A maker of car headlamps is renewing the cells in which lenses are bonded to housings. Its cell builders will buy the robot under a framework contract. They need a floor-standing six-axis robot arm that first treats the seam with an atmospheric plasma nozzle and then lays glue along it, without a tool change. The same arm must also serve as a general handling robot.

The cells work three shifts in a dry factory with dust and drips of adhesive. The arm stands on existing floor plates with four M16 threads on a 260 mm square. Its tool face must follow ISO 9409-1-40-4-M6. The nozzle has a 36 mm round body. The glue valve has two M5 threads 24 mm apart. Their hoses come from the cell. The control cabinet stands apart and is supplied separately.

If the control fails at full speed, the first three axes must still be stopped just beyond their travel. Worn cables must be replaceable on site with the arm's links left together. This is a middle-priced machine: cost matters, but downtime costs the plants more.

| Need | Target or limit |
|---|---|
| Yearly volume | 1,200 |
| Payload, tool included | 6 kg |
| Reach, first axis to wrist centre | 1,422 mm |
| Load moments, axes 4 / 5 / 6 | 11.8 / 9.8 / 5.9 N·m |
| Speed, axes 1 to 3 | at least 180°/s |
| Speed, axes 4 and 5 / axis 6 | at least 360 / 540°/s |
| Travel, axes 1 / 4 / 5 | at least ±150 / ±160 / ±120° |
| Repeatability | ±0.1 mm |
| Mass with tool | at most 160 kg |
| Supply | 200 V, 1.5 kVA |
| Services carried to the elbow | two air lines at 5 bar, sixteen 24 V wires of 0.5 A |

**Design reasoning**

**What the reach does to the shoulder**

I start with the link lengths. The shoulder stands 150 mm ahead of the swivel axis, the lower arm is 614 mm long, and the wrist lies 640 mm forward of the elbow and 155 mm above it. Stretched out, that gives 150 + 614 + √(640² + 155²) = 1,422 mm.

The worst static case is the arm held level. A moment of 9.8 N·m at 6 kg puts the load 0.166 m beyond the wrist, so 1.44 m from the shoulder. I allow 20 kg for the elbow and its drives at 0.65 m, 10 kg for forearm and wrist at 1.05 m, and 10 kg for the lower arm at 0.3 m. The shoulder then holds 9.81 × (8.6 + 13 + 10.5 + 3) = 344 N·m. The same masses give 98 N·m at the elbow and about 44 kg·m² round the swivel.

A spring balancer would relieve the shoulder, but it adds a wearing part. A size 40 cycloidal reducer is rated at 412 N·m and peaks at 1,029, so it carries the 344 N·m alone and I leave the balancer out. The 850 W motor offers 5.39 × 120 × 0.8 = 517 N·m, so the reducer sets the limit. The swivel takes the same reducer with a 450 W motor: 275 N·m rated and 830 peak, or 19 rad/s² at full reach. The elbow has a size 20 reducer, rated at 167 N·m.

**One arm beside the turret**

The lower arm could be a fork round the turret. Its second cheek would have to pass outside the shoulder motor, whose end lies 148 mm from the middle plane, and it would need another bearing. I choose a single arm on one side and the motor on the other. The reducer's own main bearings carry the arm. The price is twist, because the payload hangs in the middle plane and the arm stands beside it.

So the arm is a closed box, about 94 × 86 mm at mid-length with side walls of about 16 mm. It has two windows for fitting the cables, with a 23 mm bridge between them. Peak shoulder torque over a section modulus of about 95 cm³ gives 11 MPa. A swivel stop at peak torque is worse, because it bends the arm sideways, where the windows weaken it. Walls of 10 mm would leave a section modulus of 39 cm³ that way, and I estimate 55 MPa beside the windows, against an endurance limit near 60. That margin is too thin. The thicker walls make it 54 cm³ and bring the stress down to 55 × 39 / 54 = 40 MPa, for 0.9 kg more. The stress must still be measured.

Sixteen M6 screws on a 172 mm circle hold the arm to the reducer. Peak torque asks 1,029 / 0.086 / 16 = 750 N of friction from each, or 5 kN of clamping at a friction of 0.15. Captive washers let the aluminium bear about 14 kN per screw.

**Getting two motors out of the wrist**

Axis 4 is direct: a 100 W motor, a strain wave reducer of 80 to 1 and a steel shaft into the forearm. Axes 5 and 6 could have their motors on the bend axis, but an 84 mm motor outside a cheek would reach about 140 mm from the middle. I lay both motors across the forearm instead, 150 and 250 mm behind the wrist, and drive forward with toothed belts. The covers then end 74 mm from the middle.

Axis 6 turns the corner through a pair of mitre gears. Its 50 to 1 reducer sits behind the flange, so backlash in belt and gears reaches the tool divided by 50. Bending also turns the flange slightly, which the controller must correct.

The rated torques are 18, 15 and 7 N·m against loads of 11.8, 9.8 and 5.9.

**Metals and processes**

At 1,200 a year, patterns and core boxes pay for the large hollow links. Base and turret are sand-cast ductile iron: mass near the floor costs the drives little, and iron that yields suits the stops. Lower arm, elbow housing, forearm and wrist body are cast in A356 aluminium, because their mass is carried. The castings have draft, and stock where faces and seats are milled.

The two belt covers are alike, so 2,400 a year justify a die-casting die. Bearing cartridges and shafts are turned from C45, where round seats matter. Flat covers and plates are laser-cut.

Motors, reducers, bearings, seals, belts, mitre gears and connectors are bought. Lip seals, O-rings and a V-ring across the 2 mm gap under the turret keep grease in and dust out.

For the tool, a 20 mm square aluminium post carries the nozzle in two clamps, 86 mm off the flange axis, with the valve a quarter turn round from it. To lay glue, the flange turns and the arm comes down about 100 mm, because the needle ends that much higher than the nozzle. The nozzle must then hang clear beside the lamp. I estimate 1.7 kg.

**Stopping a runaway**

At 220°/s (3.84 rad/s) the outstretched arm holds ½ × 44 × 3.84² = 324 J. Each of the first three axes has a steel block sunk 40 mm into one link, with a 10 mm urethane pad on each flank that meets a cast lug on the other link. Contact comes 0.5°, 1° and 1.5° beyond the travel.

A pad absorbs perhaps 80 J; block, castings and drive take the rest. I estimate 60 kN on the swivel's block. At its radius of 195 mm that is 14 times the drive's peak torque, or 14 × 40 = 560 MPa, so the lower arm would break and could throw its load. The swivel needs buffers with a longer stroke and an even force, which hold the blow to three times peak torque, or 3 × 40 = 120 MPa in the arm, whose casting yields at about 165. With the drive still pushing, that takes 324 / (2 × 830) = 0.195 rad, so it costs at least 11° of travel. After such a blow the pad is changed, and the lower arm and reducers are inspected. At the elbow's upper limit the lug covers only about a third of the pad, because it must pass under the housing. That third takes about 27 J, but the outstretched forearm brings at least ½ × 6 × 3.84² = 44 J. The forces on the elbow's and shoulder's stops must be worked out before release, and this lug or pad enlarged if they are too high.

**Wires round the turning axes**

The reducers' centres are filled by the input gears, so the harness goes round them. An 830 mm loop lies in the drum of the base. Two outside lengths in soft guards pass shoulder and elbow, clamped at both ends. The two air hoses and sixteen wires end at the elbow's side plate. A separate wrist harness crosses axis 4 as a U that rolls between the shaft and an acetal liner.

The loop bends to about 54 mm where I would like 108, and shoulder and elbow are also tight at the ends of travel. The main harness is therefore a wear part, and a flexing test must set when it is changed. Slotted glands and slit bushes let it be changed through the covers. The wrist harness is tied round the roll shaft, so forearm and shaft must come off to change it.

**Assembly and service**

Reducer and turret go onto the base over the harness loop, and a hatch in the drum gives access to the upper clamp. Swivel motor, shoulder drive and lower arm follow. The elbow comes with its drives fitted, then the roll shaft with its wrist harness. The wrist is built into the forearm's fork before the forearm is bolted on; belts, covers and tool come last. Pin holes in neighbouring links set the encoder zeros. Two brackets on the turret take the slings.

**Against the brief**

- Volume: the processes suit 1,200 a year. Price: not costed; castings and bought parts must be priced before an offer.
- Payload and wrist moments: met on rated torque, with 412 N·m for 344 at the shoulder, 167 for 98 at the elbow, and 18 / 15 / 7 for 11.8 / 9.8 / 5.9 at the wrist. The tilting moments on the reducers' bearings are to be tested.
- Reach: met, 1,422 mm.
- Speed: met without a power cap, 220, 200 and 220°/s on axes 1 to 3, 410 on 4 and 5, 610 on 6, where 180, 360 and 540 are asked. The large motors then run at up to 4,440 of their 4,500 rpm, and only briefly; heating over three shifts is to be tested.
- Travel: met for the bare arm on axes 4 and 5, ±180 and ±135° for ±160 and ±120°. Axis 1 keeps ±159° at best, to be checked once the full length of the new buffers is known. With this tool the controller must keep nozzle and valve clear of the links.
- Repeatability: to be tested.
- Mass: met. The budget is 132.6 kg with tool; my count of the pieces comes nearer 139, of 160 allowed.
- Supply: 200 V is met. Raising the full load at full reach and 200°/s (3.49 rad/s) takes 344 × 3.49 / 0.8 = 1,500 W at the shoulder alone, so 1.5 kVA holds only as an average and is missed at the peak; to be tested on the real cycle. Can the buyer's supply bear such peaks? If not, the cabinet must cap the power that the drives draw and bridge the peaks from capacitors. With the cap alone and 15% lost in motor and amplifier, a full-load lift at full reach makes at most 1,500 × 0.85 × 0.8 / 344 = 2.97 rad/s, or 170°/s, and misses the 180 asked; the capacitors must add 344 × 3.14 / (0.85 × 0.8) − 1,500 = 88 W while the arm passes level, and more if the power factor is below 1.
- Services to the elbow: met, with two 6 mm polyurethane hoses, commonly rated at 8 bar, and sixteen AWG26 wires, which lose 2 × 2.46 × 0.134 × 0.5 = 0.33 V.
- Floor plate, tool face, and the mountings of nozzle and valve: met, with four 18 mm holes on a 260 mm square, four M6 on a 40 mm circle, a 36 mm bore and two 5.5 mm holes 24 mm apart. For general handling, a gripper takes the tool's place. Laying glue with the longer nozzle beside the lamp: to be tested.
- Dust and drips of adhesive: to be tested. Life over three shifts: not shown; it has to be worked out for reducers, bearings and belts from the real cycle.
- Stopping after a control failure: missed on the swivel as drawn; all three axes to be tested, swivel first.
- Cable change with the links together: met for the main harness, missed for the wrist harness. The liner must open at the side, so that a new one can go in by the elbow housing's hatch and side plate; whether there is room to lay and tie it round the shaft, and to get at its bush in the shaft's front end, has to be tried.

**Open points**

Not yet in the model that follows:

- Swivel buffers and the way in for the wrist harness: these hold up its release.
- Power cap and capacitors: wait for the buyer's answer. They belong in the cabinet and don't hold up the arm, but the supply limit stays missed until they are fitted or the buyer accepts the peaks.

design.py (build123d, millimetres) builds the pieces and their assembly, and ends with product, the parts list, where each made piece names the folder of its shop programs. Its other words: bodies: what moves as one, the first standing still; joins: how the copies of a body hold; joints: a tree, each at 0 in the pose drawn; couples: gears, screws, belts and cables; order: each copy with the way it comes from, and how far; show: about six seconds of the product at work; stands: false if it is held, hung or bolted down; mounted: what a wall, door or bench holds; yearly: how many are made in a year; spec: the ratings, loads, sizes and flows of such a product; drives: what moves each axis; tools: tool points with their payload; harnesses: wires and cables with their ends, holds and runs, cut to length. Part 1 of 5:

FILE: design.py
"""Six-axis handling arm, 6 kg payload, 1422 mm reach, with a plasma nozzle and a glue valve."""

import math
from collections import namedtuple
from functools import cache

from build123d import *


# ---------------------------------------------------------------- skeleton
SHOULDER_X, SHOULDER_Z = 150, 450
ARM_LENGTH, ELBOW_OFFSET, FOREARM_LENGTH, FLANGE_OUT = 614, 155, 640, 95
ARM_LEAN, TOOL_TURN = 28, -50
DRAFT = 1.5

SHOULDER = Pos(SHOULDER_X, 0, SHOULDER_Z)
ARM = SHOULDER * Rot(0, -ARM_LEAN, 0)
ELBOW = Pos((ARM * Pos(0, 0, ARM_LENGTH)).position)
ROLL = ELBOW * Pos(0, 0, ELBOW_OFFSET)
WRIST = ROLL * Pos(FOREARM_LENGTH, 0, 0)
TOOL = WRIST * Pos(0, 0, -FLANGE_OUT) * Rot(0, 0, TOOL_TURN)

# The six sides of a piece. A level is measured outward from the side's plane.
TOP, UNDER = Plane.XY, Plane((0, 0, 0), (1, 0, 0), (0, 0, -1))
NEAR, FAR = Plane.XZ, Plane((0, 0, 0), (1, 0, 0), (0, 1, 0))
FRONT, REAR = Plane.YZ, Plane((0, 0, 0), (0, 1, 0), (-1, 0, 0))

# ISO metric screws: pitch, tap drill, clearance hole, ISO 4762 head, key
Thread = namedtuple("Thread", "pitch core clear head key")
M = {3: Thread(0.5, 2.5, 3.4, 5.5, 2.5), 4: Thread(0.7, 3.3, 4.5, 7, 3), 5: Thread(0.8, 4.2, 5.5, 8.5, 4),
     6: Thread(1, 5, 6.6, 10, 5), 8: Thread(1.25, 6.8, 9, 13, 6), 10: Thread(1.5, 8.5, 11, 16, 8),
     12: Thread(1.75, 10.2, 13.5, 18, 10), 16: Thread(2, 14, 18, 24, 14)}
LEAD_IN = 0.5
EDGE_BREAK = 0.4  # round the milled faces of base, turret and lower arm; these edges are drawn square


# ---------------------------------------------------------------- patterns and bodies
def side(plane, x=0, y=0, z=0):
    """The same side, with its origin at x, y, z."""
    return Plane((x, y, z), plane.x_dir, plane.z_dir)


def polar(radius, angle):
    return radius * math.cos(math.radians(angle)), radius * math.sin(math.radians(angle))


def ring(pcd, count, start=0):
    return [polar(pcd / 2, start + 360 * k / count) for k in range(count)]


def grid(us, vs):
    return [(u, v) for u in us for v in vs]


def flipped(points):
    """The same places, seen from the opposite side."""
    return [(u, -v) for u, v in points]


def radial(plane, level, radius, angle):
    """The same side, with its origin at a polar place and its x outward."""
    return Plane(plane.location * Rot(0, 0, angle) * Pos(radius, 0, level))


def outline(*corners):
    """A face through corners (u, v) or (u, v, corner radius)."""
    with BuildSketch(mode=Mode.PRIVATE) as sketch:
        with BuildLine():
            Polyline(*[c[:2] for c in corners], close=True)
        make_face()
        for u, v, radius in (c for c in corners if len(c) == 3):
            fillet(sketch.vertices().sort_by_distance((u, v, 0))[0], radius)
    face = sketch.face()
    return face if face.normal_at().Z > 0 else outline(*corners[::-1])


def oblong(u0, u1, v0, v1, radius):
    return outline((u0, v0, radius), (u1, v0, radius), (u1, v1, radius), (u0, v1, radius))


def centred(length, width, radius):
    return oblong(-length / 2, length / 2, -width / 2, width / 2, radius)


def stadium(u0, u1, radius):
    with BuildSketch(mode=Mode.PRIVATE) as sketch:
        SlotCenterPoint(((u0 + u1) / 2, 0), (u1, 0), 2 * radius)
    return sketch.face()


def prism(face, low, high, plane=TOP):
    return Solid.extrude(plane.offset(low) * face, plane.z_dir * (high - low))


def rod(d, low, high, plane=TOP, at=(0, 0)):
    return Solid.make_cylinder(d / 2, high - low, side(plane, *plane.from_local_coords((*at, low))))


def turned(profile, plane=TOP):
    """A profile of (radius, level) revolved about the plane's normal."""
    return Solid.revolve(plane.location * (Plane.XZ * outline(*profile)), 360, Axis(plane.origin, plane.z_dir))


def stepped(start, steps, inside=False):
    """The contour through steps (diameter, up to level), with a lead-in on every edge that stands out."""
    way, points = -1 if inside else 1, []
    for k, (d, end) in enumerate(steps):
        r = d / 2
        rises = [way * (d - steps[j][0]) / 2 if 0 <= j < len(steps) else 9 for j in (k - 1, k + 1)]
        first, last = (min(LEAD_IN, d / 25, (end - start) / 4) if d and rise > LEAD_IN else 0 for rise in rises)
        points += [(r - way * first, start), (r, start + first)] if first else [(r, start)]
        points += [(r, end - last), (r - way * last, end)] if last else [(r, end)]
        start = end
    return points


Round = namedtuple("Round", "start outside inside", defaults=[None])


def half_section(piece):
    """The sketch that a round piece is revolved from."""
    inside = stepped(piece.start, piece.inside or [(0, piece.outside[-1][1])], inside=True)
    return Plane.XZ * outline(*stepped(piece.start, piece.outside), *inside[::-1])


def drafted(face, level, edge=0, draft=DRAFT):
    """One side of a casting: from the parting to level, with draft and a rounded edge."""
    solid = Solid.extrude_taper(face, (0, 0, abs(level)), draft)
    if edge:
        solid = solid.fillet(edge, solid.faces().sort_by(Axis.Z)[-1].edges())
    return solid if level > 0 else solid.mirror(Plane.XY)


def slab(face, plane, low, high, edges=(0, 0), draft=DRAFT):
    """A cast body that is widest at the parting plane."""
    return plane.location * drafted(face, low, edges[0], draft).fuse(drafted(face, high, edges[1], draft))


def gabled(solid, plane, low, high):
    """A body that lies along the parting plane, with its ends at two values of v drafted from there."""
    u, _, aside = plane.to_local_coords(solid.center())
    reach = solid.bounding_box().diagonal / 2 + abs(aside)
    return (solid & slab(oblong(u - reach, u + reach, low, high, 9), plane, -reach, reach)).solid()


def flowing(rows, count=18):
    """Rows at even steps, on curves that pass through the given rows and never overshoot them."""
    rates = [[(v - u) / (b[0] - a[0]) for u, v in zip(a, b)] for a, b in zip(rows, rows[1:])]
    slopes = [rates[0], *([2 * p * q / (p + q) if p * q > 0 else 0 for p, q in zip(a, b)] for a, b in zip(rates, rates[1:])), rates[-1]]
    for i in range(count):
        place = rows[0][0] + (rows[-1][0] - rows[0][0]) * i / (count - 1)
        k = max(j for j in range(len(rates)) if rows[j][0] <= place)
        h = rows[k + 1][0] - rows[k][0]
        t = (place - rows[k][0]) / h
        yield [(1 + 2 * t) * (1 - t) ** 2 * a + t * (1 - t) ** 2 * h * p + t * t * (3 - 2 * t) * b + t * t * (t - 1) * h * q
               for a, b, p, q in zip(rows[k], rows[k + 1], slopes[k], slopes[k + 1])]


def blended(body, other, radius):
    """Two cast bodies as one, with a fillet where they meet."""
    whole = body.fuse(other).solid()
    skins = body.shell(), other.shell()
    seam = [e for e in whole.edges() if all(skin.distance_to(e @ 0.37) < 1e-3 for skin in skins)]
    return whole.fillet(radius, seam)


# ---------------------------------------------------------------- machined features
Cut = namedtuple("Cut", "kind name plane level at size depth")
RIM_WAY = 19.3  # what the cutter clears round a rim


def faced(name, plane, level, size, at=((0, 0),), stock=8):
    """A flat face; size is a diameter, or (length, width)."""
    return Cut("face", name, plane, level, at, size, stock)


def bored(name, plane, level, d, depth, at=((0, 0),), fit=False):
    """A round pocket, or a long one between two centres; a fit is H7 and has a lead-in."""
    return Cut("seat" if fit else "pocket", name, plane, level, at, d, depth)


def recessed(name, plane, size, depth):
    """A pocket (length, width, corner radius) about the plane's origin."""
    return Cut("recess", name, plane, 0, [(0, 0)], size, depth)


def channelled(name, plane, level, d, boss, depth):
    """A round pocket that leaves a boss standing in its middle."""
    return Cut("channel", name, plane, level, [(0, 0)], (d, boss), depth)


def rimmed(name, plane, level, d, depth):
    """The outside of a round boss or flange."""
    return Cut("rim", name, plane, level, [(0, 0)], d, depth)


def backfaced(name, plane, level, d, width):
    """The hidden face of a flange, cut in to a neck of diameter d."""
    return Cut("back", name, plane, level, [(0, 0)], d, width)


def drilled(name, plane, level, at, d, depth, ream=False):
    return Cut("ream" if ream else "drill", name, plane, level, at, d, depth)


def spotted(name, plane, level, at, d, stock=6):
    """A spot face or counterbore whose floor lies at level."""
    return Cut("spot", name, plane, level, at, d, stock)


def tapped(name, plane, level, at, m, depth):
    return Cut("tap", name, plane, level, at, m, depth)


def cutter(cut):
    """What one feature takes away, about its own mouth."""
    kind, size, depth = cut.kind, cut.size, cut.depth
    if kind == "face" and isinstance(size, tuple):
        return Solid.make_box(*size, depth, Plane((-size[0] / 2, -size[1] / 2, 0)))
    if kind == "recess":
        return prism(centred(*size), -depth, 0)
    if kind == "channel":
        return rod(size[0], -depth, 0).cut(rod(size[1], -depth, 0))
    if kind in ("rim", "back"):
        return rod(size + 2 * RIM_WAY, -depth, 0).cut(rod(size, -depth, 0))
    r = size / 2
    if kind in ("face", "spot"):
        return rod(size, 0, depth)
    if kind == "pocket":
        return rod(size, -depth, 0)
    if kind == "seat":
        return turned([(0, 0), (0, -depth), (r, -depth), (r, -LEAD_IN), (r + LEAD_IN, 0)])
    if kind == "tap":
        core, deep = M[size].core / 2, depth + 2 * M[size].pitch
        return turned([(0, 0), (0, -deep - 0.6 * core), (core, -deep), (core, -depth), (r, -depth), (r, 0)])
    return turned([(0, 0), (0, -depth - 0.6 * r), (r, -depth), (r, 0)])


def places(cut, above=0):
    """Each place of a feature, looking out of the piece."""
    return [cut.plane.location * Pos(u, v, cut.level + above) for u, v in cut.at]


def machine(*cuts):
    """Takes the features out of the part that is being built."""
    for cut in cuts:
        if cut.kind == "pocket" and len(cut.at) == 2:
            tools = [prism(stadium(cut.at[0][0], cut.at[1][0], cut.size / 2), cut.level - cut.depth, cut.level, cut.plane)]
        else:
            tool = cutter(cut)
            tools = [place * tool for place in places(cut)]
        add(tools, mode=Mode.SUBTRACT, clean=False)


STOCK = 3  # left on cast faces that are machined
PLAY = 0.03  # off a pilot's diameter

# ---------------------------------------------------------------- catalogue units
# A motor's flange face is level 0 and its shaft points up; stator, brake and encoder end so far behind that face.
Motor = namedtuple("Motor", "square body pilot spigot pcd screw flange stator brake encoder cap shaft reach")
MOTOR_850 = Motor(130, 116, 110, 5, 145, 8, 12, 76, 98, 120, 88, 19, 30)
MOTOR_450 = Motor(90, 86, 80, 3, 100, 6, 10, 76, 104, 126, 74, 16, 30)
MOTOR_100 = Motor(60, 59, 50, 2.5, 70, 4, 6, 42, 64, 84, 48, 8, 21)
POWER_SOCKET_AT, KEY_W, FLAT_AT = 36, 5, 3.5
Plug = namedtuple("Plug", "thread d height outlet")
POWER_PLUG, ENCODER_PLUG = Plug(23, 28, 24, 30), Plug(12, 19, 26, 26)  # circular connectors M23 and M12

# A cycloidal reducer's carrier face is level 0; the case's flange lies between two levels. Ratio 1 + 40 x 42 / 14 = 121
Cycloid = namedtuple("Cycloid", "carrier body flange pilot start flange_from flange_to length screw screw_pcd spread module throw")
SIZE_40 = Cycloid(135, 160, 190, 160, 12, 44, 68, 76, 12, 90, 28, 1.25, 1.2)
SIZE_20 = Cycloid(105, 123, 145, 124, 13, 39, 59, 65, 10, 69, 34, 1, 0.9)
PINS, PINION_TEETH, CRANK_TEETH, SHIFT, BACKLASH = 40, 14, 42, 0.3, 0.06
CRANK_GEAR_FROM, CRANK_GEAR_TO, DISC_T = 8, 17, 9


def carrier_screws(size):
    return [polar(size.screw_pcd / 2, a + k * size.spread) for a in (0, 180) for k in (-1, 0, 1)]


def motor_screws(motor):
    return ring(motor.pcd, 4, 45)


def cranks(size):
    return ring(size.module * (PINION_TEETH + CRANK_TEETH), 2, 90)


Conduit = namedtuple("Conduit", "bore d height grip")  # in a clamp: the height of its axis, and the width of the ring
LOOP_CONDUIT, SHOULDER_CONDUIT, ELBOW_CONDUIT = Conduit(23, 30.9, 20, 12), Conduit(37, 38, 26, 22), Conduit(34, 35, 26, 22)
SHOULDER_WIRES_D, ELBOW_WIRES_D, TURRET_LEADS_D = 16.3, 16, 12
CLAMP_RING_FROM, CLAMP_SCREWS = 1, grid((-10, 10), (-8,))


def ring_at(conduit):
    return CLAMP_RING_FROM + conduit.grip / 2


def clamp_holes(*clamps):
    return [tuple((clamp * Pos(u, v)).position)[:2] for clamp in clamps for u, v in CLAMP_SCREWS]


# ---------------------------------------------------------------- hard stops and zero pins
# Axes 1 to 3 each have a steel block that stands in a milled pocket, which bears the blow; its two screws only keep it there.
# Just beyond each end of the range, a pad of urethane rubber on its flank meets a cast lug of the other link, face to face.
# A pad is changed after a blow. The swivel's is the hardest, so base and turret are of ductile iron EN-GJS-500-7.
BLOCK_L, BLOCK_W, BLOCK_EDGE, BLOCK_SUNK, BLOCK_OUT = 40, 20, 6, 40, 32
PAD, PAD_T, PAD_AT = (28, 28, 2), 10, 18
Stop = namedtuple("Stop", "radius angle travel overrun")  # the block's place; degrees that it travels, and beyond that to the lugs
SWIVEL_STOP, SHOULDER_STOP = Stop(195, 0, (-170, 170), 0.5), Stop(119, 104, (-155, 90), 1)
ELBOW_STOP = Stop(95, 35, (-85, 160), 1.5)
BLOCK_SCREWS = spotted("screw seats", TOP, BLOCK_OUT - 6, grid((-10, 10), (0,)), 11)
BLOCK_CUTS = [BLOCK_SCREWS, drilled("screw holes", TOP, BLOCK_SCREWS.level, BLOCK_SCREWS.at, 7, BLOCK_SCREWS.level + BLOCK_SUNK + 1)]
# The encoders are zeroed with gauge pins through a reamed hole in each of a joint's two links. The holes line up with the turret straight ahead,
# the lower arm upright, the forearm ZERO_FOLD below level and not rolled, the wrist straight and the flange's dowel hole on top
ZERO_PIN, WRIST_ZERO_PIN, ZERO_FOLD = 6, 4, 30
ZERO_1, ZERO_2, ZERO_3, ZERO_5 = (-176, 0), (-3, 117), (80, 16), 37.5  # x and y; x and z; radius and angle; radius


def stop_cuts(plane):
    return [recessed("stop block's pocket", plane, (BLOCK_L + 0.1, BLOCK_W + 0.1, BLOCK_EDGE - 0.1), BLOCK_SUNK),
            tapped("stop block screws", plane, -BLOCK_SUNK, BLOCK_SCREWS.at, 6, 12.5)]


def lug_face(stop, way, *radii, about=(0, 0)):
    """Points of the face that a pad meets at the end of the travel: way is -1 for the lower end, 1 for the upper."""
    block = Pos(*about) * Rot(0, 0, stop.angle + stop.travel[way > 0] + way * stop.overrun)
    return [tuple((block * Pos(r, way * (BLOCK_W / 2 + PAD_T))).position)[:2] for r in radii]


# ---------------------------------------------------------------- base
FOOT, FOOT_T, ANCHOR_PITCH = 300, 16, 260
DRUM_R, DRUM_H, FLOOR_T = 153, 223, 16
PANEL_X, PANEL_W, BOX_H = 236, 200, 140
LUG_FOOT, LUG_TOP, LUG_END = 188, 221, 222
CARRIER_1_Z, LOOP_R, HOLLOW_R = 150, 119, 86
LOOP_FROM, LOOP_TO = 225, 300  # where the harness loop is clamped, on the base and under the turret
BASE_CLAMP = Pos(*polar(LOOP_R - 4, LOOP_FROM), FLOOR_T + 5) * Rot(0, 0, LOOP_FROM)
ANCHORS = grid(*[(-ANCHOR_PITCH / 2, ANCHOR_PITCH / 2)] * 2)
ANCHOR_HOLES = drilled("anchor holes for M16", UNDER, 0, ANCHORS, M[16].clear, FOOT_T + 1)
ANCHOR_SEATS = spotted("anchor seats", TOP, FOOT_T - 2, ANCHORS, 30)
CARRIER_1_SCREWS = spotted("carrier screw seats", UNDER, 22 - CARRIER_1_Z, carrier_screws(SIZE_40), 20)
PANEL_SCREWS = tapped("panel screws", side(REAR, z=BOX_H / 2), PANEL_X, grid((-93, 93), (-40, 40)) + grid((-40, 40), (-57, 57)), 4, 9)
BASE_EARTH = tapped("earth point", REAR, PANEL_X - 14, [(76, -29)], 4, 9)
SITE_EARTH = tapped("terminal for the site's earth lead", REAR, LUG_END + 4, [(0, -168)], 6, 14)
# A V-ring on the drum's rim runs against the turret's underside: its seat, and the length and thickness of its body
V_RING_D, V_RING_L, V_RING_T = 293, 6, 6.5
# With the turret turned to it, the loop's upper clamp is reached through a hatch in the drum.
DRUM_HATCH_SIDE, DRUM_HATCH, DRUM_COVER = side(NEAR, y=1 - DRUM_R, z=181), (100, 52, 12), (126, 64, 5)
DRUM_FRAME = [size + 5 for size in DRUM_COVER]
DRUM_COVER_SCREWS = tapped("hatch screws", DRUM_HATCH_SIDE, 0, grid((-57, 57), (-24, 24)), 4, 9)
# New grease goes in on top of reducer 1, and pushes the old out past the crank gears and through a pipe in the drum's wall.
COLUMN_R, DRAIN_SIDE = 75, side(NEAR, z=CARRIER_1_Z - 9)
DRAIN_THREAD = tapped("drain pipe", DRAIN_SIDE, COLUMN_R, [(0, 0)], 10, 15)
DRAIN_CUTS = [drilled("way for the drain pipe", DRAIN_SIDE, DRUM_R, [(0, 0)], M[10].clear, 14), DRAIN_THREAD,
              drilled("weep hole of the drum", NEAR, DRUM_R + 7, [(0, FLOOR_T + 3.5)], 8, 22),
              drilled("weep hole of the connector box", NEAR, PANEL_W / 2 + 6, [(21 - PANEL_X, 12.5)], 8, 20)]
BASE_CUTS = [
    faced("foot", UNDER, 0, (410, 320), [(-45, 0)]),
    ANCHOR_HOLES,
    drilled("locating holes", UNDER, 0, grid((-95, 95), (136,)), 12, FOOT_T + 3, ream=True),
    CARRIER_1_SCREWS,
    tapped("loop clamp", UNDER, 0, flipped(clamp_holes(BASE_CLAMP)), 5, FLOOR_T + 9),
    faced("rim of the drum", TOP, DRUM_H, 2 * DRUM_R),
    rimmed("seat of the V-ring", TOP, DRUM_H, V_RING_D, V_RING_L),
    faced("top of the column", TOP, CARRIER_1_Z + 6, 154),
    bored("seat of reducer 1", TOP, CARRIER_1_Z + 6, SIZE_40.carrier, 6, fit=True),
    drilled("carrier screw holes", TOP, CARRIER_1_Z, CARRIER_1_SCREWS.at, M[12].clear, 23),
    ANCHOR_SEATS,
    spotted("loop clamp seat", TOP, BASE_CLAMP.position.Z, [tuple(BASE_CLAMP.position)[:2]], 48),
    drilled("grease drain", TOP, CARRIER_1_Z, [(0, 20 - COLUMN_R)], M[10].core, 11),
    drilled("zero pin hole", TOP, LUG_TOP, [ZERO_1], ZERO_PIN, 10, ream=True),
    faced("panel face", PANEL_SCREWS.plane, PANEL_X, (PANEL_W + 20, BOX_H + 10), stock=9),
    spotted("earth point's face", REAR, BASE_EARTH.level, BASE_EARTH.at, 14),
    spotted("earth terminal's face", REAR, SITE_EARTH.level, SITE_EARTH.at, 20),
    PANEL_SCREWS, BASE_EARTH, SITE_EARTH,
    faced("hatch face", DRUM_HATCH_SIDE, 0, (150, 76), stock=4),
    DRUM_COVER_SCREWS,
]

# The connector panel, seen from behind with v downward
PANEL_T = 4.76
PANEL = PANEL_SCREWS.plane.offset(PANEL_X)
# Heavy-duty housings 10B and 16B to EN 175301-801, 62 apart for hoods that are 58 wide over their levers. Size and gender differ, so the two
# cables can't be swapped, and the pins of the power inlet are on the dead side.
Socket = namedtuple("Socket", "at fixing cut_out contacts male")
SIGNAL_SOCKET = Socket((41, 31), 83, (65, 35), grid(range(-24, 25, 8), range(-10, 11, 4)), False)
POWER_SOCKET = Socket((31, -31), 103, (82, 35), grid(range(-27, 28, 6), range(-9, 10, 6)), True)
MAIN_SOCKETS = [SIGNAL_SOCKET, POWER_SOCKET]
MAIN_SOCKET_SCREWS = [(s.at[0] + u * s.fixing / 2, s.at[1] + v) for s in MAIN_SOCKETS for u, v in grid((-1, 1), (-16, 16))]
USER_SOCKET_D, USER_SOCKET_SCREWS, AIR_D = 24, grid((-12.5, 12.5), (-12.5, 12.5)), 12
PANEL_USER, PANEL_AIR, PANEL_EARTH, PANEL_BATTERY = (-44, -32), [(-75, -39), (-75, -19)], (36, 0), (-72, 20)
BOARD_AT, BOARD_SIZE, BOARD_T, BOARD_POST = (-30, 28), (50, 36), 1.6, 8
BOARD_HOLES = grid((-20.5, 20.5), (-13.5, 13.5))
BOARD = PANEL.location * Pos(*BOARD_AT, -BOARD_POST) * Rot(180, 0, 0)
BATTERY = PANEL.location * Pos(*PANEL_BATTERY) * Rot(180, 0, 0)
BATTERY_SCREWS = [(0, -16), (0, 16)]
# The power socket's earth contacts make first and break last. Their terminal feeds a bar on the panel, from which every earth lead starts.
EARTH_BAR, EARTH_BAR_H, EARTH_BAR_FOOT = PANEL.location * Pos(*PANEL_EARTH) * Rot(180, 0, 0), 14, 3
EARTH_BAR_SCREWS, EARTH_TERMINALS, SOCKET_EARTH = grid((-32, 32), (0,)), grid([5 * k - 22.5 for k in range(10)], (0,)), (36, 0)


def around(centres, pattern):
    return [(u + du, v + dv) for u, v in centres for du, dv in pattern]


PANEL_TAPS = {4: MAIN_SOCKET_SCREWS + around([PANEL_EARTH], EARTH_BAR_SCREWS),
              3: around([PANEL_USER], USER_SOCKET_SCREWS) + around([BOARD_AT], BOARD_HOLES) + around([PANEL_BATTERY], BATTERY_SCREWS)}

# ---------------------------------------------------------------- turret
DECK_Z, DISC_R, PLATE_SEAT, MOTOR_1_Z = 225, 158, 8, 245
PEDESTAL_HALF, PEDESTAL = 66, [(-106, 234, 24), (136, 234, 24), (212, 346, 22), (-106, 346, 26)]
NOSE_ROOM = [(30, 262, 12), (142, 262, 12), (192, 337, 12), (30, 337, 12)]
HEAD_R, HEAD_FEET, HEAD_LUG = 103, [(22, -182), (-84, -182)], (122, 156, 540, 579)
HEAD_NEAR, HEAD_LUG_OUT, STOP_LUG_OUT, CARRIER_2_Y, MOTOR_2_Y = 43, 34, 78, 14, 28
BOX_SIDE, BRACKET_SIDE = 188, 63
CABLE_BOX = [(-108, 220, 10), (108, 220, 10), (108, 311, 10), (36, 353, 10), (-38, 294, 14), (-108, 324, 16)]
BOX_ROOM = [(-91, 240, 8), (18, 240, 3), (-27, 280, 3), (-37, 274, 12), (-91, 299, 8)]
DUCT = [(-97, 262, 8), (-48, 262, 8), (-48, 288, 8), (-97, 309, 10)]  # to the motor's well; an angled M23 plug passes
BOX_COVER = [(-102, 229, 5), (102, 229, 5), (102, 307, 5), (36, 345, 5), (-37, 287, 19), (-102, 314, 10)]
WELL, WELL_TOP, CABLE_DROP = (-94, 50, -51, 51), 411, (-42, 12, -142, -102)
TURRET_CLAMP = Pos(*polar(LOOP_R, -LOOP_TO)) * Rot(0, 0, 180 - LOOP_TO)
SHOULDER_NEAR, SHOULDER_FAR = (side(plane, *SHOULDER.position) for plane in (NEAR, FAR))
# The shoulder's gland sits on the box's sloping wall, well back from axis 2. Its guard swings in an open bay between the pedestal and a cheek.
GLAND_LEAN, GLAND_WALL, BAY_FLOOR, BAY_CHEEK = 42, 12, 240, 178
GLAND_SIDE = Plane(Pos(0, -138, 272) * Rot(0, GLAND_LEAN, 0))
# A gland is the follower of a stuffing box. Its screws squeeze a slit rubber insert onto the guard and onto the wires behind it.
# A slot lets it go over the wires from the side
SHOULDER_HOLE, ELBOW_HOLE, GLAND_SLOT, GLAND_ROOM, INSERT_LEDGE, INSERT_SQUEEZE = 48, 34, 18, 15, 4, 1.5
SHOULDER_GLAND, ELBOW_GLAND = (Round(0, [(hole + 29, 4), (hole + 13, GLAND_ROOM + 3)], [(hole + 2 * INSERT_LEDGE, GLAND_ROOM), (c.d + 2, GLAND_ROOM + 3)])
                               for hole, c in ((SHOULDER_HOLE, SHOULDER_CONDUIT), (ELBOW_HOLE, ELBOW_CONDUIT)))
SHOULDER_GLAND_HOLES, ELBOW_GLAND_HOLES = (drilled("screw holes", TOP, 4, ring(hole + 21, 2, 90), M[4].clear, 5) for hole in (SHOULDER_HOLE, ELBOW_HOLE))
GLAND_GAP = bored("slot for the wires", TOP, GLAND_ROOM + 3, GLAND_SLOT, GLAND_ROOM + 3.5, [(10, 0), (40, 0)])
CASE_1_SCREWS = tapped("reducer 1 screws", UNDER, -DECK_Z - PLATE_SEAT, ring(175, 16, 11.25), 8, 18)
BOX_SCREWS = tapped("box cover screws", NEAR, BOX_SIDE,
                    [(-96, 236), (0, 234), (96, 236), (96, 304), (37, 340), (12, 301), (26, 284), (-36, 283), (-95, 304)], 4, 12)
BRACKET_HOLES = [(-24, 375), (18, 375)]
BOX_TIE = tapped("tie mount", NEAR, 106, [(-40, 256)], 4, 9)
BRACKET_SCREWS = [tapped("lifting bracket screws", plane, BRACKET_SIDE, at, 8, 15) for plane, at in ((NEAR, BRACKET_HOLES), (FAR, flipped(BRACKET_HOLES)))]
MOTOR_2_SCREWS = tapped("motor 2 screws", SHOULDER_FAR, MOTOR_2_Y, motor_screws(MOTOR_850), 8, 16)
CARRIER_2_SCREWS = drilled("carrier screw holes", SHOULDER_FAR, 22 - CARRIER_2_Y, carrier_screws(SIZE_40), M[12].clear, 24)
SWIVEL_BLOCK = radial(UNDER, -DECK_Z, SWIVEL_STOP.radius, SWIVEL_STOP.angle)
MOTOR_2_LEAD_HOLE = bored("way for the plugs of motor 2", FAR, PEDESTAL_HALF - 2, 46, 8, [(-58, -299)])
WELL_DRAIN = drilled("drain of the motor's well", FAR, DISC_R + 3, [(0, -DECK_Z - 15)], 10, 94)
# The old grease of reducer 2 leaves on the motor's side, past the crank gears
OUTLET_SIDE = side(GLAND_SIDE, SHOULDER_X, 9 - CARRIER_2_Y, SHOULDER_Z)
OUTLET_2 = tapped("grease outlet", OUTLET_SIDE, HEAD_R - 3, [(-10, 0)], 6, 10)
ROOF_THREADS = tapped("threads for a user's hose bracket", Plane(Pos(-38, 0, 294) * Rot(0, 23.2, 0) * Rot(1, 0, 0)), 0, grid((-52,), (-127, -106)), 4, 9)
TURRET_CLAMP_SCREWS = tapped("loop clamp", UNDER, -DECK_Z, clamp_holes(TURRET_CLAMP), 5, 14)
TURRET_GLAND_SCREWS = tapped("gland screws", GLAND_SIDE, 0, [(v, u) for u, v in SHOULDER_GLAND_HOLES.at], 4, 10)
TURRET_CUTS = [
    faced("underside", UNDER, -DECK_Z, (430, 360), [(22, 18)], stock=10),
    bored("seat of the motor plate", UNDER, -DECK_Z, SIZE_40.flange, PLATE_SEAT, fit=True),
    CASE_1_SCREWS, TURRET_CLAMP_SCREWS, *stop_cuts(SWIVEL_BLOCK),
    drilled("zero pin hole of axis 1", UNDER, -DECK_Z, [ZERO_1], ZERO_PIN, 17, ream=True),
    faced("box cover face", NEAR, BOX_SIDE, (220, 140), [(0, 286)]),
    spotted("tie mount's seat", NEAR, BOX_TIE.level, BOX_TIE.at, 18),
    BOX_SCREWS, BOX_TIE,
    bored("seat of reducer 2", SHOULDER_NEAR, CARRIER_2_Y + 10, SIZE_40.carrier, 10, fit=True),
    bored("way for the input gear", SHOULDER_NEAR, CARRIER_2_Y, 38, 26),
    drilled("mouth of the grease way", SHOULDER_NEAR, CARRIER_2_Y, [polar(49, 60)], M[12].clear, 13),
    drilled("zero pin hole of axis 2", SHOULDER_NEAR, HEAD_LUG_OUT, [ZERO_2], ZERO_PIN, HEAD_LUG_OUT + 7, ream=True),
    *(spotted("lifting bracket pads", cut.plane, BRACKET_SIDE, cut.at, 25) for cut in BRACKET_SCREWS),
    *BRACKET_SCREWS,
    faced("motor 2 face", SHOULDER_FAR, MOTOR_2_Y, 172),
    bored("motor 2 pilot", SHOULDER_FAR, MOTOR_2_Y, MOTOR_850.pilot, MOTOR_2_Y - CARRIER_2_SCREWS.level, fit=True),
    CARRIER_2_SCREWS, MOTOR_2_SCREWS,
    spotted("grommet seat", FAR, MOTOR_2_LEAD_HOLE.level, MOTOR_2_LEAD_HOLE.at, 50),
    MOTOR_2_LEAD_HOLE, WELL_DRAIN,
    spotted("gland seat", GLAND_SIDE, 0, ring(30, 8, 22.5), 50, stock=8),
    spotted("gland hole", GLAND_SIDE, -GLAND_WALL - 4, [(0, 0)], SHOULDER_HOLE, stock=GLAND_WALL + 4),
    spotted("grease plug seat", OUTLET_SIDE, OUTLET_2.level, OUTLET_2.at, 12),
    drilled("grease way", OUTLET_SIDE, OUTLET_2.level, OUTLET_2.at, M[6].core, 50),
    TURRET_GLAND_SCREWS, OUTLET_2,
]

# The plate between reducer 1 and the turret carries motor 1
CASE_1_Z = CARRIER_1_Z + SIZE_40.flange_to
SWIVEL_PLATE = Round(0, [(SIZE_40.flange - 0.16, 15), (130, MOTOR_1_Z - CASE_1_Z)], [(SIZE_40.pilot, 9), (MOTOR_450.pilot, MOTOR_1_Z - CASE_1_Z)])
MOTOR_1_SCREWS = tapped("motor 1 screws", TOP, MOTOR_1_Z - CASE_1_Z, motor_screws(MOTOR_450), 6, 12)
GREASE_1 = tapped("grease inlet and vent", TOP, MOTOR_1_SCREWS.level, grid((-53,), (25, -25)), 6, 20)
SWIVEL_PLATE_CUTS = [drilled("reducer screw holes", TOP, 15, CASE_1_SCREWS.at, M[8].clear, 16), MOTOR_1_SCREWS, GREASE_1]

# The robot is slung from a bracket on each side, without its tool, the lower arm laid back level, the forearm rising at 40 degrees over it
# and the wrist straight. Its centre of mass then hangs between the eyes and 65 below them
BRACKET_T, BRACKET_EYE = 7.94, (-58, 409)
BRACKET = [(-86, 356, 12), (32, 356, 8), (32, 388, 8), (6, 398, 10), (6, 456, 12), (-88, 424, 10)]

# ---------------------------------------------------------------- lower arm; z runs from shoulder to elbow
ARM_FACE, ARM_FLANGE_R, ARM_FLANGE_OUT = CARRIER_2_Y + SIZE_40.flange_to, 97, 100
HUB_FACE, HUB_OUT, HUB_R, CARRIER_3_Y = 92, 148, 71, 121
# z, half width, outer y, inner y, fullness
ARM_ROWS = [(10, 66, -114, -84, 4), (55, 58, -135, -84, 4.5), (105, 48, -163, -85, 6), (160, 47.5, -180, -89, 8), (280, 47.5, -188.4, -100, 8),
            (400, 47.5, -196.8, -107, 8), (455, 47.5, -194, -107, 7), (525, 48, -160, -97, 6), (560, 57, -144, -94, 6), (600, 66, -140, -94, 6)]
ARM_ROOM_ROWS = [(100, 39, -148, -95, 5), (160, 33, -168, -97, 5), (280, 31.5, -175, -108, 5), (400, 31.5, -183, -115, 5),
                 (455, 30, -181, -117, 4.5), (525, 33, -147, -108, 4.5)]
ARM_LANDS = [(47.1, 230, 410), (96, -20, 20)]  # half width, z from, z to: flats for the vises
LOWER_SCOOP = [(-225, 20, 22), (-128, 20, 22), (-136, 152, 22), (-225, 152, 22)]
SCOOP_FLARE, FLARE_FLOOR = [(-22, 140, 15), (-40, 50, 20), (40, 50, 20), (22, 140, 15)], 137
UPPER_SCOOP = [(-225, 446, 22), (-136, 446, 22), (-136, 534, 22), (-225, 560, 22)]
ARM_COVER, COVER_T, COVER_LEAN = (67, 232), 1.9, 4
ARM_WINDOWS, WINDOW_R = [(201, 286), (309, 381)], 25  # z from, z to: a bridge between them keeps the box section closed against twisting
COVER_SIDE = Plane((0, -186, 281), (1, 0, 0), Vector(0, -1, 0).rotate(Axis.X, COVER_LEAN))
ARM_CLAMPS, ARM_CLAMP_LEVEL = [Pos(0, -41) * Rot(0, 0, 180), Pos(0, 60)], -60
ARM_CLAMP_SEATS = [tuple((clamp * Pos(0, 4.5)).position)[:2] for clamp in ARM_CLAMPS]
HUB_NEAR, HUB_FAR = side(NEAR, z=ARM_LENGTH), side(FAR, z=ARM_LENGTH)
CASE_2_SCREWS, PAD_2_SCREWS = (spotted(name, NEAR, ARM_FLANGE_OUT + rise, [polar(86, b) for a in angles for b in (a, 180 - a)], 13, stock=18)
                               for name, rise, angles in (("screw seats", 0, (-38, -56, -79)), ("screw seats on the pads", 5, (20, 10, 0, -10, -20))))
CASE_2_AT = CASE_2_SCREWS.at + PAD_2_SCREWS.at
JACK_THREADS = tapped("jacking threads", NEAR, ARM_FLANGE_OUT - 1, [polar(90, a) for a in (30, -47, -90, -133, 150)], 4, 19)
CARRIER_3_SCREWS = drilled("carrier screw holes", HUB_NEAR, CARRIER_3_Y + 14, carrier_screws(SIZE_20), M[10].clear, 15)
ELBOW_RECESS = bored("elbow recess", HUB_NEAR, HUB_OUT + 3, 98, HUB_OUT - 1 - CARRIER_3_SCREWS.level)
GREASE_2 = tapped("grease inlet and vent", NEAR, 122, grid((-36, 36), (-32,)), 6, 14)
VENT_3 = tapped("grease vent", HUB_NEAR, CARRIER_3_SCREWS.level, [(0, 36)], 6, 16)
ARM_COVER_SCREWS = tapped("cover screws", COVER_SIDE, 0, grid((-27, 27), (-107, 107)), 4, 17)
ARM_CLAMP_SCREWS = tapped("conduit clamps", COVER_SIDE, ARM_CLAMP_LEVEL, clamp_holes(*ARM_CLAMPS), 5, 11)
ARM_EARTH = tapped("earth point", COVER_SIDE, ARM_CLAMP_LEVEL, [(6, -13)], 4, 9)
SHOULDER_BLOCK = radial(FAR, -ARM_FACE, SHOULDER_STOP.radius, -SHOULDER_STOP.angle)
ARM_BOSS = (-134, -ARM_FACE - 0.5, 80, 152)  # y from, y to, z from, z to: round the stop block's pocket
HUB_LUG_IN, HUB_LUG_R, HUB_LUG_BAY = 66, 93, 76  # the lug reaches over reducer 3, and passes under the housing's bulge
HUB_EAR, HUB_EAR_FROM, HUB_EAR_TO = [(55, 6), (88, -7, 8), (82, -34, 30), (40, -80), (40, -40)], 101, 140
ARM_CUTS = [
    faced("shoulder face", FAR, -ARM_FACE, 2 * ARM_FLANGE_R + 2),
    bored("seat of reducer 2", FAR, -ARM_FACE, SIZE_40.pilot, 9, fit=True),
    bored("grease room", FAR, -ARM_FACE - 9, 112, 19),
    faced("elbow face", HUB_FAR, -HUB_FACE, 2 * HUB_LUG_BAY - 2),
    bored("room for reducer 3", HUB_FAR, -HUB_FACE, SIZE_20.body + 3, 18),
    bored("seat of reducer 3", HUB_FAR, -HUB_FACE - 18, SIZE_20.carrier, CARRIER_3_Y - HUB_FACE - 18, fit=True),
    ELBOW_RECESS,
    channelled("carrier screws' seat", HUB_NEAR, CARRIER_3_SCREWS.level + 4, ELBOW_RECESS.size, 38, 4),
    *stop_cuts(SHOULDER_BLOCK),
    drilled("zero pin hole of axis 2", FAR, -ARM_FACE, flipped([ZERO_2]), ZERO_PIN, 12, ream=True),
    drilled("zero pin hole of axis 3", HUB_NEAR, HUB_EAR_TO, [polar(ZERO_3[0], ZERO_3[1] - ZERO_FOLD)], ZERO_PIN, HUB_EAR_TO - HUB_EAR_FROM + 1, ream=True),
    spotted("blanking screw seats", NEAR, JACK_THREADS.level, JACK_THREADS.at, 8.5),
    JACK_THREADS,
    CASE_2_SCREWS, PAD_2_SCREWS,
    drilled("reducer 2 screw holes", NEAR, PAD_2_SCREWS.level, CASE_2_AT, M[6].clear, 24),
    CARRIER_3_SCREWS,
    spotted("grease nipple seats", NEAR, GREASE_2.level, GREASE_2.at, 11),
    GREASE_2, VENT_3,
    faced("cover seat", COVER_SIDE, 0, (90, ARM_COVER[1] + 2), stock=5),
    spotted("conduit clamp seats", COVER_SIDE, ARM_CLAMP_LEVEL, ARM_CLAMP_SEATS, 48),
    spotted("earth point's face", COVER_SIDE, ARM_CLAMP_LEVEL, ARM_EARTH.at, 14),
    ARM_COVER_SCREWS, ARM_CLAMP_SCREWS, ARM_EARTH,
]

# ---------------------------------------------------------------- elbow housing, about axis 3
ELBOW_HALF, ELBOW_WALL, PLATE_R, MOTOR_3_Y, BULGE_OUT = 59, 7, 75, 36, 100
CASE_3_Y = CARRIER_3_Y - SIZE_20.flange_to
ELBOW_SIDE = [(-64, 54, 10), (46, 54, 8), (58, 38, 6), (100, 38, 12), (146, 94, 12), (146, 219, 10), (-5, 219, 10), (-5, 92, 4), (-64, 92, 14)]
ELBOW_ROOM = [(12, 63, 8), (58, 63, 8), (69, 47, 8), (95, 47, 8), (131, 92, 8), (131, 210, 8), (12, 210, 8)]
# level, x from, x to, z from, z to, corner radius
BULGE_ROWS = [(50, 2, 143, 95, 216, 14), (BULGE_OUT + 2, 17, 107, 97, 213, 16)]
BULGE_ROOM_ROWS = [(40, 14, 129, 104, 208, 10), (86, 24, 108, 106, 205, 10), (88, 30, 96, 117, 203, 14), (128, 30, 96, 117, 203, 14)]
GUSSET, GUSSET_OUT, BLISTER = [(40, 47), (58, -22, 3), (106, 47)], 55, (70, 119, 99, 159, 24)
TOP_PAD, COLLAR_R, COLLAR_X = (92, 126, 205, 229), 66, 148
ROLL_FRONT, ROLL_REAR = side(FRONT, z=ELBOW_OFFSET), side(REAR, z=ELBOW_OFFSET)
SIDE_PLATE, PLATE_GLAND, PLATE_USER, PLATE_AIR = (20, 104, 100, 210, 13), (60, 133), (54, 186), [(84, 188), (84, 170)]
CASE_3_SCREWS = tapped("reducer 3 screws", NEAR, CASE_3_Y, ring(135, 16, 11.25), 6, 17)
MOTOR_3_SCREWS = tapped("motor 3 screws", FAR, -MOTOR_3_Y, motor_screws(MOTOR_450), 6, 13)
GREASE_3 = tapped("grease inlet", FAR, -MOTOR_3_Y, [(-56, 0)], 6, 21)
ELBOW_BLOCK = radial(NEAR, ELBOW_HALF + 1, ELBOW_STOP.radius, ELBOW_STOP.angle)
# Behind a hatch in the far wall, the wrist harness is tied to a rib and plugs into two housings that are latched in a plate on it
ELBOW_HATCH, ELBOW_COVER, HATCH_OUT = (14, 96, -134, -72, 10), (1, 108, -146, -60, 8), ELBOW_HALF + 2
ELBOW_COVER_SCREWS = tapped("hatch screws", FAR, HATCH_OUT, grid((8, 101), (-139, -67)), 4, 11)
RIB_Y, RIB_PAD = 20, (22, 45, -111, -81, 5)
ELBOW_TIE = tapped("tie mount", FAR, RIB_Y, [(29, -92)], 4, 7)
PLUG_PLATE, PLUG_PLATE_T = (35, 77, -114, -78, 3), 2.28
TONGUE_AT, TONGUE_L, TONGUE_W = -103, 60, 8  # the main harness is tied to a tongue that is bent back from the plate
PLUG_PLATE_SCREWS = tapped("plug plate screws", FAR, RIB_Y, grid((40,), (-105, -87)), 4, 8)
WristPlug = namedtuple("WristPlug", "by at cut_out")  # panel-mount Micro-Fit 3.0 housings
WRIST_PLUGS = {"wrist power": WristPlug("Micro-Fit 2x7", (53, -96), (7.2, 22.2)), "wrist signal": WristPlug("Micro-Fit 2x8", (69, -96), (7.2, 25.2))}
# The leads of motor 3 leave by a grommet in the hatch's cover, and slip out through a slot in its edge
GROMMET_AT, GROMMET_D, GROMMET_SLOT = (84, -81), 14, 8
LINER_SCREW = tapped("liner's locking screw", FAR, ELBOW_HALF + 1.5, [(119, -ELBOW_OFFSET)], 5, 11)
SIDE_PLATE_SCREWS = tapped("side plate screws", NEAR, BULGE_OUT, grid((27, 97), (107, 203)), 4, 10)
COLLAR_SCREWS = tapped("collar screws", ROLL_FRONT, COLLAR_X, ring(92, 4, 30) + ring(92, 4, 60), 4, 10)
ROLL_UNIT_SCREWS = tapped("reducer 4 screws", ROLL_REAR, 0, ring(71, 4, 14) + ring(71, 4, -14), 4, 14)
REAR_COVER_SCREWS = tapped("rear cover screws", ROLL_REAR, 0, grid((-45, 45), (-47, 47)), 5, 14)
LEAD_HOLE = drilled("way for the leads of motor 4", ROLL_REAR, 0, [(-47, 0)], 14, 13)
# Reducer 4 alone places the roll shaft along its axis: the outer ring of ball bearing 6010 floats in its seat
ROLL_BEARING_X, ROLL_BEARING_W, ROLL_FLOAT = 135, 16, 0.5
ELBOW_CUTS = [
    faced("reducer 3 face", NEAR, CASE_3_Y, 2 * PLATE_R + 4),
    bored("seat of reducer 3", NEAR, CASE_3_Y, SIZE_20.pilot, 7, fit=True),
    bored("motor 3 pilot", NEAR, CASE_3_Y - 7, MOTOR_450.pilot, 23, fit=True),
    faced("side plate face", NEAR, BULGE_OUT, (96, 120), [(62, 155)]),
    *stop_cuts(ELBOW_BLOCK),
    drilled("zero pin hole", NEAR, GUSSET_OUT, [polar(*ZERO_3)], ZERO_PIN, 12, ream=True),
    CASE_3_SCREWS, SIDE_PLATE_SCREWS,
    spotted("motor 3 face", FAR, -MOTOR_3_Y, ring(50, 4) + grid((-25, 25), (-25, 25)), 50),
    spotted("grease nipple seat", FAR, -MOTOR_3_Y, GREASE_3.at, 14),
    faced("hatch face", radial(FAR, 0, 0, -90), HATCH_OUT, (116, 132), [(112, 62)], stock=4),
    spotted("top of the rib", FAR, RIB_Y, grid((33,), (-101, -91)), 34),
    spotted("locking screw's seat", FAR, LINER_SCREW.level, LINER_SCREW.at, 10),
    MOTOR_3_SCREWS, GREASE_3, ELBOW_TIE, PLUG_PLATE_SCREWS, ELBOW_COVER_SCREWS, LINER_SCREW,
    faced("collar face", ROLL_FRONT, COLLAR_X, 2 * COLLAR_R + 2),
    bored("seat of the roll bearing", ROLL_FRONT, COLLAR_X, 80, 19, fit=True),
    COLLAR_SCREWS,
    faced("rear face", ROLL_REAR, 0, (130, 126), [(0, -5)]),
    bored("seat of reducer 4", ROLL_REAR, 0, 63, 13, fit=True),
    LEAD_HOLE, ROLL_UNIT_SCREWS, REAR_COVER_SCREWS,
]
SIDE_PLATE_TAPS = {4: around([PLATE_GLAND], [(v, u) for u, v in ELBOW_GLAND_HOLES.at]), 3: around([PLATE_USER], USER_SOCKET_SCREWS)}

DOME_R, DOME_LOBE, DOME_LENGTH, REAR_FLANGE = 47, 33, 128, 8
REAR_COVER_CUTS = [
    faced("joint face", UNDER, 0, (126, 120)),
    drilled("screw holes", UNDER, 0, REAR_COVER_SCREWS.at, M[5].clear, REAR_FLANGE + 1),
    spotted("screw seats", TOP, REAR_FLANGE - 2, REAR_COVER_SCREWS.at, 12),
]

# ---------------------------------------------------------------- axis 4; levels run forward from the housing's rear face
ROLL_FACE, ROLL_BORE, ROOT_R, MOTOR_4_X = 182, 37, 52, 26
ROLL_UNIT = Round(-16, [(48 - PLAY, -12), (79, 0), (63 - PLAY, 20)], [(44.1, 10), (52.1, 18), (38.1, 20)])
ROLL_OUTPUT = Round(-12, [(44, 10.05), (52, 17.95), (38 - PLAY, 25)], [(42, 9), (10, 25)])
ROLL_GENERATOR = Round(-17, [(18, -11), (41.9, -2)], [(8, -5), (M[4].clear, -2)])
# Motor 4 comes out through the adapter with the wave generator on its shaft.
ROLL_ADAPTER = Round(12, [(79, MOTOR_4_X)], [(48, 17), (43, 22), (MOTOR_100.pilot, MOTOR_4_X)])  # levels run rearward
MOTOR_4_SCREWS = tapped("motor 4 screws", TOP, MOTOR_4_X, motor_screws(MOTOR_100), 4, 10)
GREASE_4 = [tapped(f"grease {name}", side(plane, z=19), 37, [(0, 0)], 6, 9.5) for name, plane in (("inlet", FAR), ("vent", NEAR))]
ROLL_ADAPTER_CUTS = [drilled("reducer screw holes", TOP, MOTOR_4_X, ROLL_UNIT_SCREWS.at, M[4].clear, 15), MOTOR_4_SCREWS, *GREASE_4,
                     *(spotted("plug seat", cut.plane, cut.level, cut.at, 11) for cut in GREASE_4),
                     *(drilled("grease way", cut.plane, cut.level, cut.at, 3, 17) for cut in GREASE_4)]
ROLL_SHOULDER, CIRCLIP_GROOVE = ROLL_BEARING_X + ROLL_BEARING_W, (47, 2.15)  # groove to DIN 471
ROLL_TUBE, ROLL_SEAT, ROLL_LAND = 46, 50.01, 55  # the seat is k5; the land is the seal's
# The shaft's closed web and an O-ring shut the grease room of reducer 4 off from the leads.
ROLL_SHAFT = Round(21, [(ROLL_TUBE, 128), (ROLL_SEAT, ROLL_SHOULDER), (ROLL_LAND, 170), (2 * ROOT_R, ROLL_FACE), (46 - PLAY, ROLL_FACE + 3)],
                   [(38, 25), (0, 31), (ROLL_BORE, ROLL_FACE + 3)])
WEB_RING = spotted("O-ring seat", UNDER, -26.5, [(0, 0)], 17, stock=1.5)
ROLL_SHAFT_SCREWS = drilled("reducer screw holes", UNDER, -25, ring(27, 6), M[5].clear, 7)
ROOT_SCREWS = tapped("forearm screws", TOP, ROLL_FACE, ring(92, 12, 15), 5, 14)
ROOT_DOWEL = drilled("dowel hole", TOP, ROLL_FACE, [polar(46, 90)], 4, 7, ream=True)
SHAFT_TIE_AT, LINER_NOTCH_AT = -32, -30
SLOT_SIDE, NOTCH_SIDE, TIE_SIDE, LINER_SIDE, LOCK_SIDE = (Plane((0, 0, 0), (0, 0, 1), (*polar(1, angle), 0)) for angle in (-90, 180, SHAFT_TIE_AT, LINER_NOTCH_AT, 0))
LEAD_SLOT, LEAD_SLOT_W, ZERO_4 = (96, 112), 26, 171

# The wrist leads cross axis 4 as a U that rolls between the shaft and a smooth liner. Its legs lie at these two levels
FIXED_LEG, TURNING_LEG = ELBOW_TIE.at[0][0], 94
SHAFT_TIE = drilled("holes for a cable tie", TIE_SIDE, ROLL_TUBE / 2, grid((TURNING_LEG - 5, TURNING_LEG + 5), (0,)), 4, 6)
ROLL_SHAFT_CUTS = [ROOT_SCREWS, ROOT_DOWEL, drilled("ways for the collar screws", TOP, ROLL_FACE, COLLAR_SCREWS.at, 8, 13), ROLL_SHAFT_SCREWS, WEB_RING,
                   bored("slot for the wrist leads", SLOT_SIDE, 24, LEAD_SLOT_W, 13, grid(LEAD_SLOT, (0,))),
                   bored("zero pin's notch", NOTCH_SIDE, ROOT_R, WRIST_ZERO_PIN, 4, grid((ZERO_4 - 3, ZERO_4 + 3), (0,)))]
# The liner slides in through the bearing's seat, onto the spigot of reducer 4
LINER_BORE, LINER_END = 68, ROLL_BEARING_X - 1
ROLL_LINER = Round(14, [(76, 112), (79.8, LINER_END)], [(63.2, 19), (LINER_BORE, LINER_END)])
LINER_NOTCH = bored("way in for the wrist leads", LINER_SIDE, 38, 36, 10, grid((8, 20), (0,)))
LINER_HOLE = drilled("hole for the locking screw", LOCK_SIDE, 40, [(LINER_SCREW.at[0][0], 0)], M[5].clear, 7)
COLLAR = Round(COLLAR_X, [(2 * COLLAR_R, 195)], [(80, ROLL_SHOULDER + ROLL_FLOAT), (68, 157), (72, 165), (2 * ROOT_R + 2, 195)])
COLLAR_EDGE = 6
ZERO_THREAD = tapped("zero pin's thread", side(REAR, z=ZERO_4), COLLAR_R - 0.5, [(0, 0)], 6, 16)
SEAL_GREASE = tapped("grease inlet of the seal", side(FAR, z=154.5), COLLAR_R - 0.5, [(0, 0)], 6, 10)
COLLAR_CUTS = [drilled("screw holes", UNDER, -COLLAR_X, flipped(COLLAR_SCREWS.at), M[4].clear, 18),
               *(spotted("plug seat", cut.plane, cut.level, cut.at, 11) for cut in (ZERO_THREAD, SEAL_GREASE)), ZERO_THREAD, SEAL_GREASE,
               drilled("grease way", SEAL_GREASE.plane, SEAL_GREASE.level, SEAL_GREASE.at, 3.4, 32)]

# ---------------------------------------------------------------- forearm, about the wrist centre
COVER_REAR, CHEEK_R, CHEEK_IN, CHEEK_OUT, THROAT = -277, 45, 39, 56, 96
ROOT_X, ROOT_T, NECK_R = ROLL_FACE - FOREARM_LENGTH, 9, 40
COVER_RIM, COVER_H = 3.5, 18
WEB, WEB_T, POCKET_R = 46, 8, 34  # floor, its thickness and half height of the belt pockets
BELT_5, BELT_6 = 150, 250  # centre distances of the belts 400-5M and 600-5M
MOTOR_PLATE_T, PLATE_SLOTS = 4.76, grid((-42, 42), (-11, 11))
MOTOR_PLATE = [(-50, -19, 4), (-31, -31, 4), (31, -31, 4), (50, -19, 4), (50, 19, 4), (31, 31, 4), (-31, 31, 4), (-50, 19, 4)]
SIDE_COVER_HOLES = grid((-192, -74), (-39.5, 39.5)) + [(COVER_REAR - 39.5, 0), (39.5, 0)]
CARTRIDGE_HOLES = ring(57, 6, 30)


def cheek_cuts(plane, span):
    return [faced("cover face", plane, CHEEK_OUT, (380, 96), [(COVER_REAR / 2, 0)]),
            bored("belt pocket", plane, CHEEK_OUT, 2 * POCKET_R, CHEEK_OUT - WEB, [(COVER_REAR, 0), (0, 0)]),
            tapped("cover screws", plane, CHEEK_OUT, SIDE_COVER_HOLES, 4, 10),
            tapped("cartridge screws", plane, WEB, CARTRIDGE_HOLES, 4, 9),
            tapped("motor plate screws", plane, WEB, around([(-span, 0)], PLATE_SLOTS), 4, 10)]


FAR_CHEEK, NEAR_CHEEK = cheek_cuts(FAR, BELT_5), cheek_cuts(NEAR, BELT_6)
FOREARM_EARTH = tapped("earth point", FAR, WEB, [(-208, 12)], 4, WEB_T + 2)
FOREARM_TIES = [tapped("tie mount", plane, WEB, [at], 4, WEB_T + 2) for plane, at in ((NEAR, (-295, 2)), (FAR, (-193, -22)))]
FOREARM_CUTS = [
    *FAR_CHEEK, *NEAR_CHEEK, FOREARM_EARTH, *FOREARM_TIES,
    drilled("zero pin hole", NEAR, WEB, [(-ZERO_5, 0)], WRIST_ZERO_PIN, WEB - CHEEK_IN + 2, ream=True),
    bored("far cartridge seat", FAR, WEB, 48, 8, fit=True),
    bored("near cartridge seat", NEAR, WEB, 48, 8, fit=True),
    faced("root face", REAR, -ROOT_X, 2 * (ROOT_R + STOCK) + 2),
    rimmed("rim of the root flange", REAR, -ROOT_X, 2 * ROOT_R, ROOT_T + STOCK + 1),
    backfaced("seat of the root screws", REAR, -ROOT_X - ROOT_T, 2 * NECK_R, 6),
    bored("pilot of the roll shaft", REAR, -ROOT_X, 46, 4, fit=True),
    drilled("root screw holes", REAR, -ROOT_X, ROOT_SCREWS.at, M[5].clear, ROOT_T + 1),
    drilled("dowel hole", REAR, -ROOT_X, flipped(ROOT_DOWEL.at), ROOT_DOWEL.size, 6, ream=True),
]
SIDE_COVER_CUTS = [drilled("screw holes", UNDER, 0, SIDE_COVER_HOLES, M[4].clear, COVER_RIM + 0.5)]

# ---------------------------------------------------------------- wrist; levels run outward from the wrist centre
WRIST_HALF, WRIST_R, NOSE_R, NOSE_FACE = 37, 42, 36.5, 46
BEND_UNIT = Round(17, [(64 - PLAY, WRIST_HALF)], [(46.1, 29), (48.1, 35), (46.1, WRIST_HALF)])
BEND_FLEXSPLINE = Round(18, [(46, 29.05), (48, 34.95), (46, 38)], [(43, 27), (26, 38)])
BEND_GENERATOR = Round(19, [(42.9, 26), (14, 29)], [(M[4].clear, 21), (8, 29)])
FLANGE_UNIT = Round(41, [(38 - PLAY, NOSE_FACE), (2 * NOSE_R, 56), (56 - PLAY, 70)], [(30, NOSE_FACE), (35.1, 62), (44.1, 68), (31.1, 70)])
FLANGE_OUTPUT = Round(47, [(35, 62.05), (44, 67.95), (31 - PLAY, 75)], [(33, 61), (8, 75)])
